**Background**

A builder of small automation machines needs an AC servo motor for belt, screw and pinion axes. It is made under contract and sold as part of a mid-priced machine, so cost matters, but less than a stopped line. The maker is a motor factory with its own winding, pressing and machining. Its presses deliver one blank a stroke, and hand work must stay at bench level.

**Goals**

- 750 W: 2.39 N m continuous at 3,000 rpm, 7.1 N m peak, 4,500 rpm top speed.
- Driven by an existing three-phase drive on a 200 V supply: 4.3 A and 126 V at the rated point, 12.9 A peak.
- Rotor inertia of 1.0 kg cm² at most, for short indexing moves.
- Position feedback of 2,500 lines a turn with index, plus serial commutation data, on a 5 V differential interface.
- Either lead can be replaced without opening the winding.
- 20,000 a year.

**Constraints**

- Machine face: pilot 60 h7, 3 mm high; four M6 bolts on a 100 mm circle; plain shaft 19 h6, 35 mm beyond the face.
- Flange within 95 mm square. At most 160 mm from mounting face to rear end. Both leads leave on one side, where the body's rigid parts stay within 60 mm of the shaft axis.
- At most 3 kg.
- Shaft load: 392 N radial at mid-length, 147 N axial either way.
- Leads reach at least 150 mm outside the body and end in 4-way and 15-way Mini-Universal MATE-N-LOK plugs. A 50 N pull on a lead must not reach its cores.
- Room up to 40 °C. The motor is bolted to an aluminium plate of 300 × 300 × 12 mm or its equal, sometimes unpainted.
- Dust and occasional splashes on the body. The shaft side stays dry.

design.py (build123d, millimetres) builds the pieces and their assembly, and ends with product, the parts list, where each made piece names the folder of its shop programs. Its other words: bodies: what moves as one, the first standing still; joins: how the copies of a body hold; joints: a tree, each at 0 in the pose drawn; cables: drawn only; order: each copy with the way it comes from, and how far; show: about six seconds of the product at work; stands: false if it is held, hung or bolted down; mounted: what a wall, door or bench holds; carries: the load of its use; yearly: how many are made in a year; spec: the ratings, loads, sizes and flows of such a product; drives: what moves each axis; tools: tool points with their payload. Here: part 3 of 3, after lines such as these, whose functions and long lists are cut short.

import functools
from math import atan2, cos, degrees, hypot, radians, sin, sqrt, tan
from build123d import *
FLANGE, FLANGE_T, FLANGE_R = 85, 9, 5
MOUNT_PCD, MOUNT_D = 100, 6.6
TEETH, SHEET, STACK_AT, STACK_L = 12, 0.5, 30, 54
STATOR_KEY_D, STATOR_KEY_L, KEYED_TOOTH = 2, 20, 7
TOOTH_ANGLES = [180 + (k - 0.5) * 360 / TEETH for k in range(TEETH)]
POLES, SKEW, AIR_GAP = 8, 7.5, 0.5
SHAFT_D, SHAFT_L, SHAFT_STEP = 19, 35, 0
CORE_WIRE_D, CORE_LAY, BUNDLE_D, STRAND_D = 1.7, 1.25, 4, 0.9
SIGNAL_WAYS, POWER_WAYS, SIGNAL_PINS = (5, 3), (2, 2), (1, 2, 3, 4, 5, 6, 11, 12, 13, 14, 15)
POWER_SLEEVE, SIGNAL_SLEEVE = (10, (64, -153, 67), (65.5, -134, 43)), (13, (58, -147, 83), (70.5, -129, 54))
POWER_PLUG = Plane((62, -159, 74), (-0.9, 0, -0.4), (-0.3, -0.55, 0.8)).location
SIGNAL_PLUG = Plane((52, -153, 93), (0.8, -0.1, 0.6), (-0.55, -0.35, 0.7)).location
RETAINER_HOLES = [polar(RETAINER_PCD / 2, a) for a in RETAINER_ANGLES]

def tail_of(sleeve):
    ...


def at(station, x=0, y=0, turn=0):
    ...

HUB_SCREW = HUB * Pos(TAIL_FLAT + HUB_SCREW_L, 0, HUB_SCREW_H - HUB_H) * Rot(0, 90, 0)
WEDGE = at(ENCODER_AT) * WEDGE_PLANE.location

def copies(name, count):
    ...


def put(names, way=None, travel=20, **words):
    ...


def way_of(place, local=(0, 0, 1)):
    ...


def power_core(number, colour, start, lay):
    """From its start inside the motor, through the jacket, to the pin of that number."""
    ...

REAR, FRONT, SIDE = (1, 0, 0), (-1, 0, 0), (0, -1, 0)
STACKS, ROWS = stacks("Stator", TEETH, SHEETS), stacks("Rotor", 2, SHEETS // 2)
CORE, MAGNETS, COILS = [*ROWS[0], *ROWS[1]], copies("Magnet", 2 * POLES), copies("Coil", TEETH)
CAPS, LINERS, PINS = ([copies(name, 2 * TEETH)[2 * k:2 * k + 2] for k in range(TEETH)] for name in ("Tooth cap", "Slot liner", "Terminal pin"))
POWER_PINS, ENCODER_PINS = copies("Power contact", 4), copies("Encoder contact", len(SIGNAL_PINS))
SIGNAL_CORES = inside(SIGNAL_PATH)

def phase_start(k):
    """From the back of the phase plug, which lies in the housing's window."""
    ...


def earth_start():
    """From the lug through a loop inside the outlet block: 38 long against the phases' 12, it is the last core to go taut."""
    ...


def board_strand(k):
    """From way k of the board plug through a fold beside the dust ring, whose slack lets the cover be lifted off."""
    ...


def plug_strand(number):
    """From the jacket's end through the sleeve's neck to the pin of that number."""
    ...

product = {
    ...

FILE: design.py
    # Four coils in series a phase, in star, 1.9 ohms between leads. With the magnets at 110 C: 0.385 mWb a tooth, 2.6 N m at 4.3 A
    #   and 7.2 N m at 12.9 A before friction, 126 V at the rated point and 185 V at 4500 rpm.
    # The rated point loses 95 W, and needs the flange on an aluminium plate of 300 x 300 x 12 or its like: in a 40 C room the frame
    #   then stays under 95 C. The encoder's chips and light source bear 125 C, and so do the phase socket and plug, which lie beside
    #   the winding. The encoder lead's jacket touches only the plastic wedge, which stands out in the air at under 80 C.
    "drives": [{"joint": "shaft", "by": ["Coil-1", "Magnet-1"], "rated": 2.39, "peak": 7.1, "speed": 4500 * 6, "brake": False}],
    "tools": [{"on": "Shaft-1", "at": [-SHAFT_L / 2, 0, FLANGE / 2], "payload_kg": 40}],
    # Power: 126 V three-phase, 4.3 A rated and 12.9 A peak, from a servo drive, which is a product of its own. Fuse, current limit, overload
    #   trip and stop are in the drive; the motor has none. Power plug 1 U red, 2 V white, 3 W black -> 4 x 0.75 mm2 -> phase plug ->
    #   connection board -> terminal pins -> coils; 4 earth -> lug on the housing.
    # Signal: 5 V, 0.15 A, from the same drive. Encoder plug -> 5 screened pairs (A, B, Z, serial commutation, 5 V and 0 V) -> main board ->
    #   header -> detector board, whose sensor feeds the light source back through the header and keeps its light even. There is no brake and no fan.
    #   Encoder plug's pin -> board plug's way: 1 A+ -> 3, 2 A- -> 4, 3 B+ -> 6, 4 B- -> 5, 5 Z+ -> 7, 6 Z- -> 8, 11 RX+ -> 10, 12 RX- -> 9,
    #   13 5 V -> 1, 14 0 V -> 2, 15 screen -> 11; pins 7 to 10 stay empty.
    "cables": [
        power_core(1, "red", phase_start(0), (-CORE_LAY, 0)),
        power_core(2, "white", phase_start(1), (0, -CORE_LAY)),
        power_core(3, "black", phase_start(2), (CORE_LAY, 0)),
        power_core(4, "green", earth_start(), (0, CORE_LAY)),
        # in the jacket, the five pairs and the screen run as one bundle
        *[{"d": STRAND_D, "finish": "grey plastic", "through": board_strand(k)} for k in range(len(SIGNAL_PINS))],
        {"d": BUNDLE_D, "finish": "grey plastic", "through": SIGNAL_CORES},
        *[{"d": STRAND_D, "finish": "grey plastic", "through": plug_strand(k)} for k in SIGNAL_PINS],
    ],
    "order": [
        # Each stack leaves its die interlocked, as one part. A tooth is wound with its liners' flaps open; they are then folded shut.
        *[{"group": f"tooth {k + 1}", "steps": [
            put(stack[-1]), *[put(sheet, FRONT, 3) for sheet in stack[-2::-1]], put(CAPS[k][0], FRONT, 6), put(CAPS[k][1], REAR, 6), put(PINS[k], REAR, 10),
            *[put(liner, REAR, 80) for liner in LINERS[k]], put(COILS[k], in_place="wound")]} for k, stack in enumerate(STACKS)],
        {"group": "connection board", "steps": [put("Connection board-1"), put("Phase socket-1", REAR, 5)]},
        # the caps' pegs enter the board first, and lead it onto the terminal pins
        {"group": "stator", "steps": [put("@tooth 1"), *[put(f"@tooth {k + 1}", REAR, 85) for k in range(1, TEETH)], put("@connection board", REAR, 10),
                                      put("Stator key-1", way_of(at(0, turn=TOOTH_ANGLES[KEYED_TOOTH]), (1, 0, 0)), 5)]},
        *[{"group": f"core {k + 1}", "steps": [put(row[-1]), *[put(sheet, way, 3) for sheet in row[-2::-1]]]} for k, (row, way) in enumerate(zip(ROWS, (FRONT, REAR)))],
        {"group": "rotor", "steps": [
            put("Shaft-1"), put("Balance ring-1", REAR, 100), put("@core 1", REAR, 100), put("@core 2", REAR, 70),
            *[put(magnet, way_of(at(0, turn=k // POLES * SKEW + k * 360 / POLES), (1, 0, 0)), 8) for k, magnet in enumerate(MAGNETS)],
            put("Balance ring-2", REAR, 45), put("Magnet band-1", in_place="wound"),
            put(["Rear bearing inner ring-1", "Rear bearing outer ring-1"], REAR, 30), put("Bearing retainer-1", FRONT, 60),
            put(["Front bearing inner ring-1", "Front bearing outer ring-1"], FRONT, 55), put("Circlip-1", FRONT, 45),
            put("Front flange-1", FRONT, 55), put(copies("Retainer screw", len(RETAINER_HOLES)), REAR, 12)]},
        {"group": "bracket", "steps": [put("Rear bracket-1"), put("Wave washer-1", FRONT, 15)]},
        {"group": "detector", "steps": [put("Detector board-1"), put("Board header-1", REAR, 5)]},
        {"group": "base", "steps": [put("Encoder base-1"), put(copies("Detector dowel", 2), REAR, 10), put("@detector", REAR, 15), put(copies("Detector screw", 2), REAR, 18)]},
        # The hub is clamped on an arbor by its set screw. Under a microscope the disc's centring ring is pushed true within 0.003,
        #   with its index opposite the screw within 0.5 degrees, and the adhesive is cured by ultraviolet light.
        {"group": "disc", "steps": [put("Disc hub-1"), put("Code disc-1", REAR, 5)]},
        {"group": "main board", "steps": [put("Main board-1"), put("Board socket-1", REAR, 5), put("Header socket-1", FRONT, 5), put("Light source-1", FRONT, 5),
                                          put("Light holder-1", FRONT, 8)]},
        {"group": "power lead", "steps": [put("Power lead-1"), put("Lead bush-1", REAR, 15), put("Lead ferrule-1", REAR, 8)]},
        {"group": "encoder lead", "steps": [put("Encoder lead-1"), *[put(piece, way_of(WEDGE, (0, 0, -1)), 12) for piece in ("Lead plate-1", "Lead grommet-1", "Screen ferrule-1")]]},
        # the board plug, already on the lead's cores, goes endways through the cover's hole
        {"group": "cover", "steps": [put("Encoder cover-1"), put("@encoder lead", way_of(WEDGE), 10), put(copies("Plate screw", 2), way_of(WEDGE), 11),
                                     put("Rating label-1", (0, 0, 1), 5)]},
        {"group": "power plug", "steps": [put("Power plug-1"), put(POWER_PINS, way_of(POWER_PLUG, (0, 0, -1)), 22), put("Power sleeve-1", way_of(POWER_PLUG, (0, 0, -1)), 12)]},
        {"group": "encoder plug", "steps": [put("Encoder plug-1"), put(ENCODER_PINS, way_of(SIGNAL_PLUG, (0, 0, -1)), 22),
                                            put("Encoder sleeve-1", way_of(SIGNAL_PLUG, (0, 0, -1)), 12)]},
        # the key leads the stator down the hot housing's groove, so that the phase socket arrives under the window
        put("Housing-1"), put("@stator", REAR, 95),
        put("@bracket", REAR, 15), put(copies("Bracket screw", 4), REAR, 16),
        put("@rotor", FRONT, 120), put(copies("Flange screw", 4), FRONT, 25),
        # the power lead comes with phase plug and earth lug crimped on, and the block goes over it last
        put("Outlet gasket-1", SIDE, 6), put("@power lead", SIDE, 8), put("Phase plug-1", SIDE, 16),
        put("Earth lug-1", SIDE, 5), put("Earth washer-1", SIDE, 5), put("Earth screw-1", SIDE, 10),
        put("Outlet block-1", SIDE, 14), put(copies("Block screw", 2), SIDE, 20),
        put("@base", REAR, 14), put(copies("Base washer", 2), REAR, 20), put(copies("Base screw", 2), REAR, 25),
        # the hub is slid down until the disc lies on a 0.3 feeler on the sensor, and its screw is tightened on the flat
        put("@disc", REAR, 20), put("Hub screw-1", way_of(HUB_SCREW), 8),
        # Phasing: keys and flat leave the commutation within 3 degrees. The shaft is driven, the base is turned in its slots until the U signal
        #   meets the U winding's voltage, and the two base screws, which stand clear of the main board, are tightened.
        put("@main board", REAR, 20), put(copies("Board screw", 3), REAR, 12),
        put("Cover gasket-1", REAR, 25), put("Board plug-1", SIDE, 6), put("@cover", REAR, 25), put(copies("Cover screw", 4), REAR, 32),
        put("@encoder plug", [round(v, 4) for v in tail_of(SIGNAL_SLEEVE)], 30), put("@power plug", [round(v, 4) for v in tail_of(POWER_SLEEVE)], 30),
        put("Lead tie-1", in_place="tied"), put("Sleeve tie-1", in_place="tied"),
    ],
    "show": [{"move": {"shaft": 90}, "seconds": 0.7}, {"move": {"shaft": 180}, "seconds": 0.7}, {"move": {"shaft": 1260}, "seconds": 2.6, "steady": True},
             {"move": {"shaft": 0}, "seconds": 2}],
    "carries": [{"on": ["Shaft-1"], "newtons": 392}],
    "stands": False,
    "mounted": ["Front flange-1"],
    "spec": {"grams": 2500, "volts": 126, "watts": 750, "mates": [["Front flange-1", f"PCD {MOUNT_PCD}"]],
             "loads": [{"on": "Shaft-1", "newtons": 147, "way": [1, 0, 0], "at": [-SHAFT_L, 0, FLANGE / 2]}, {"joint": "shaft", "newton_metres": 7.1}]},
}
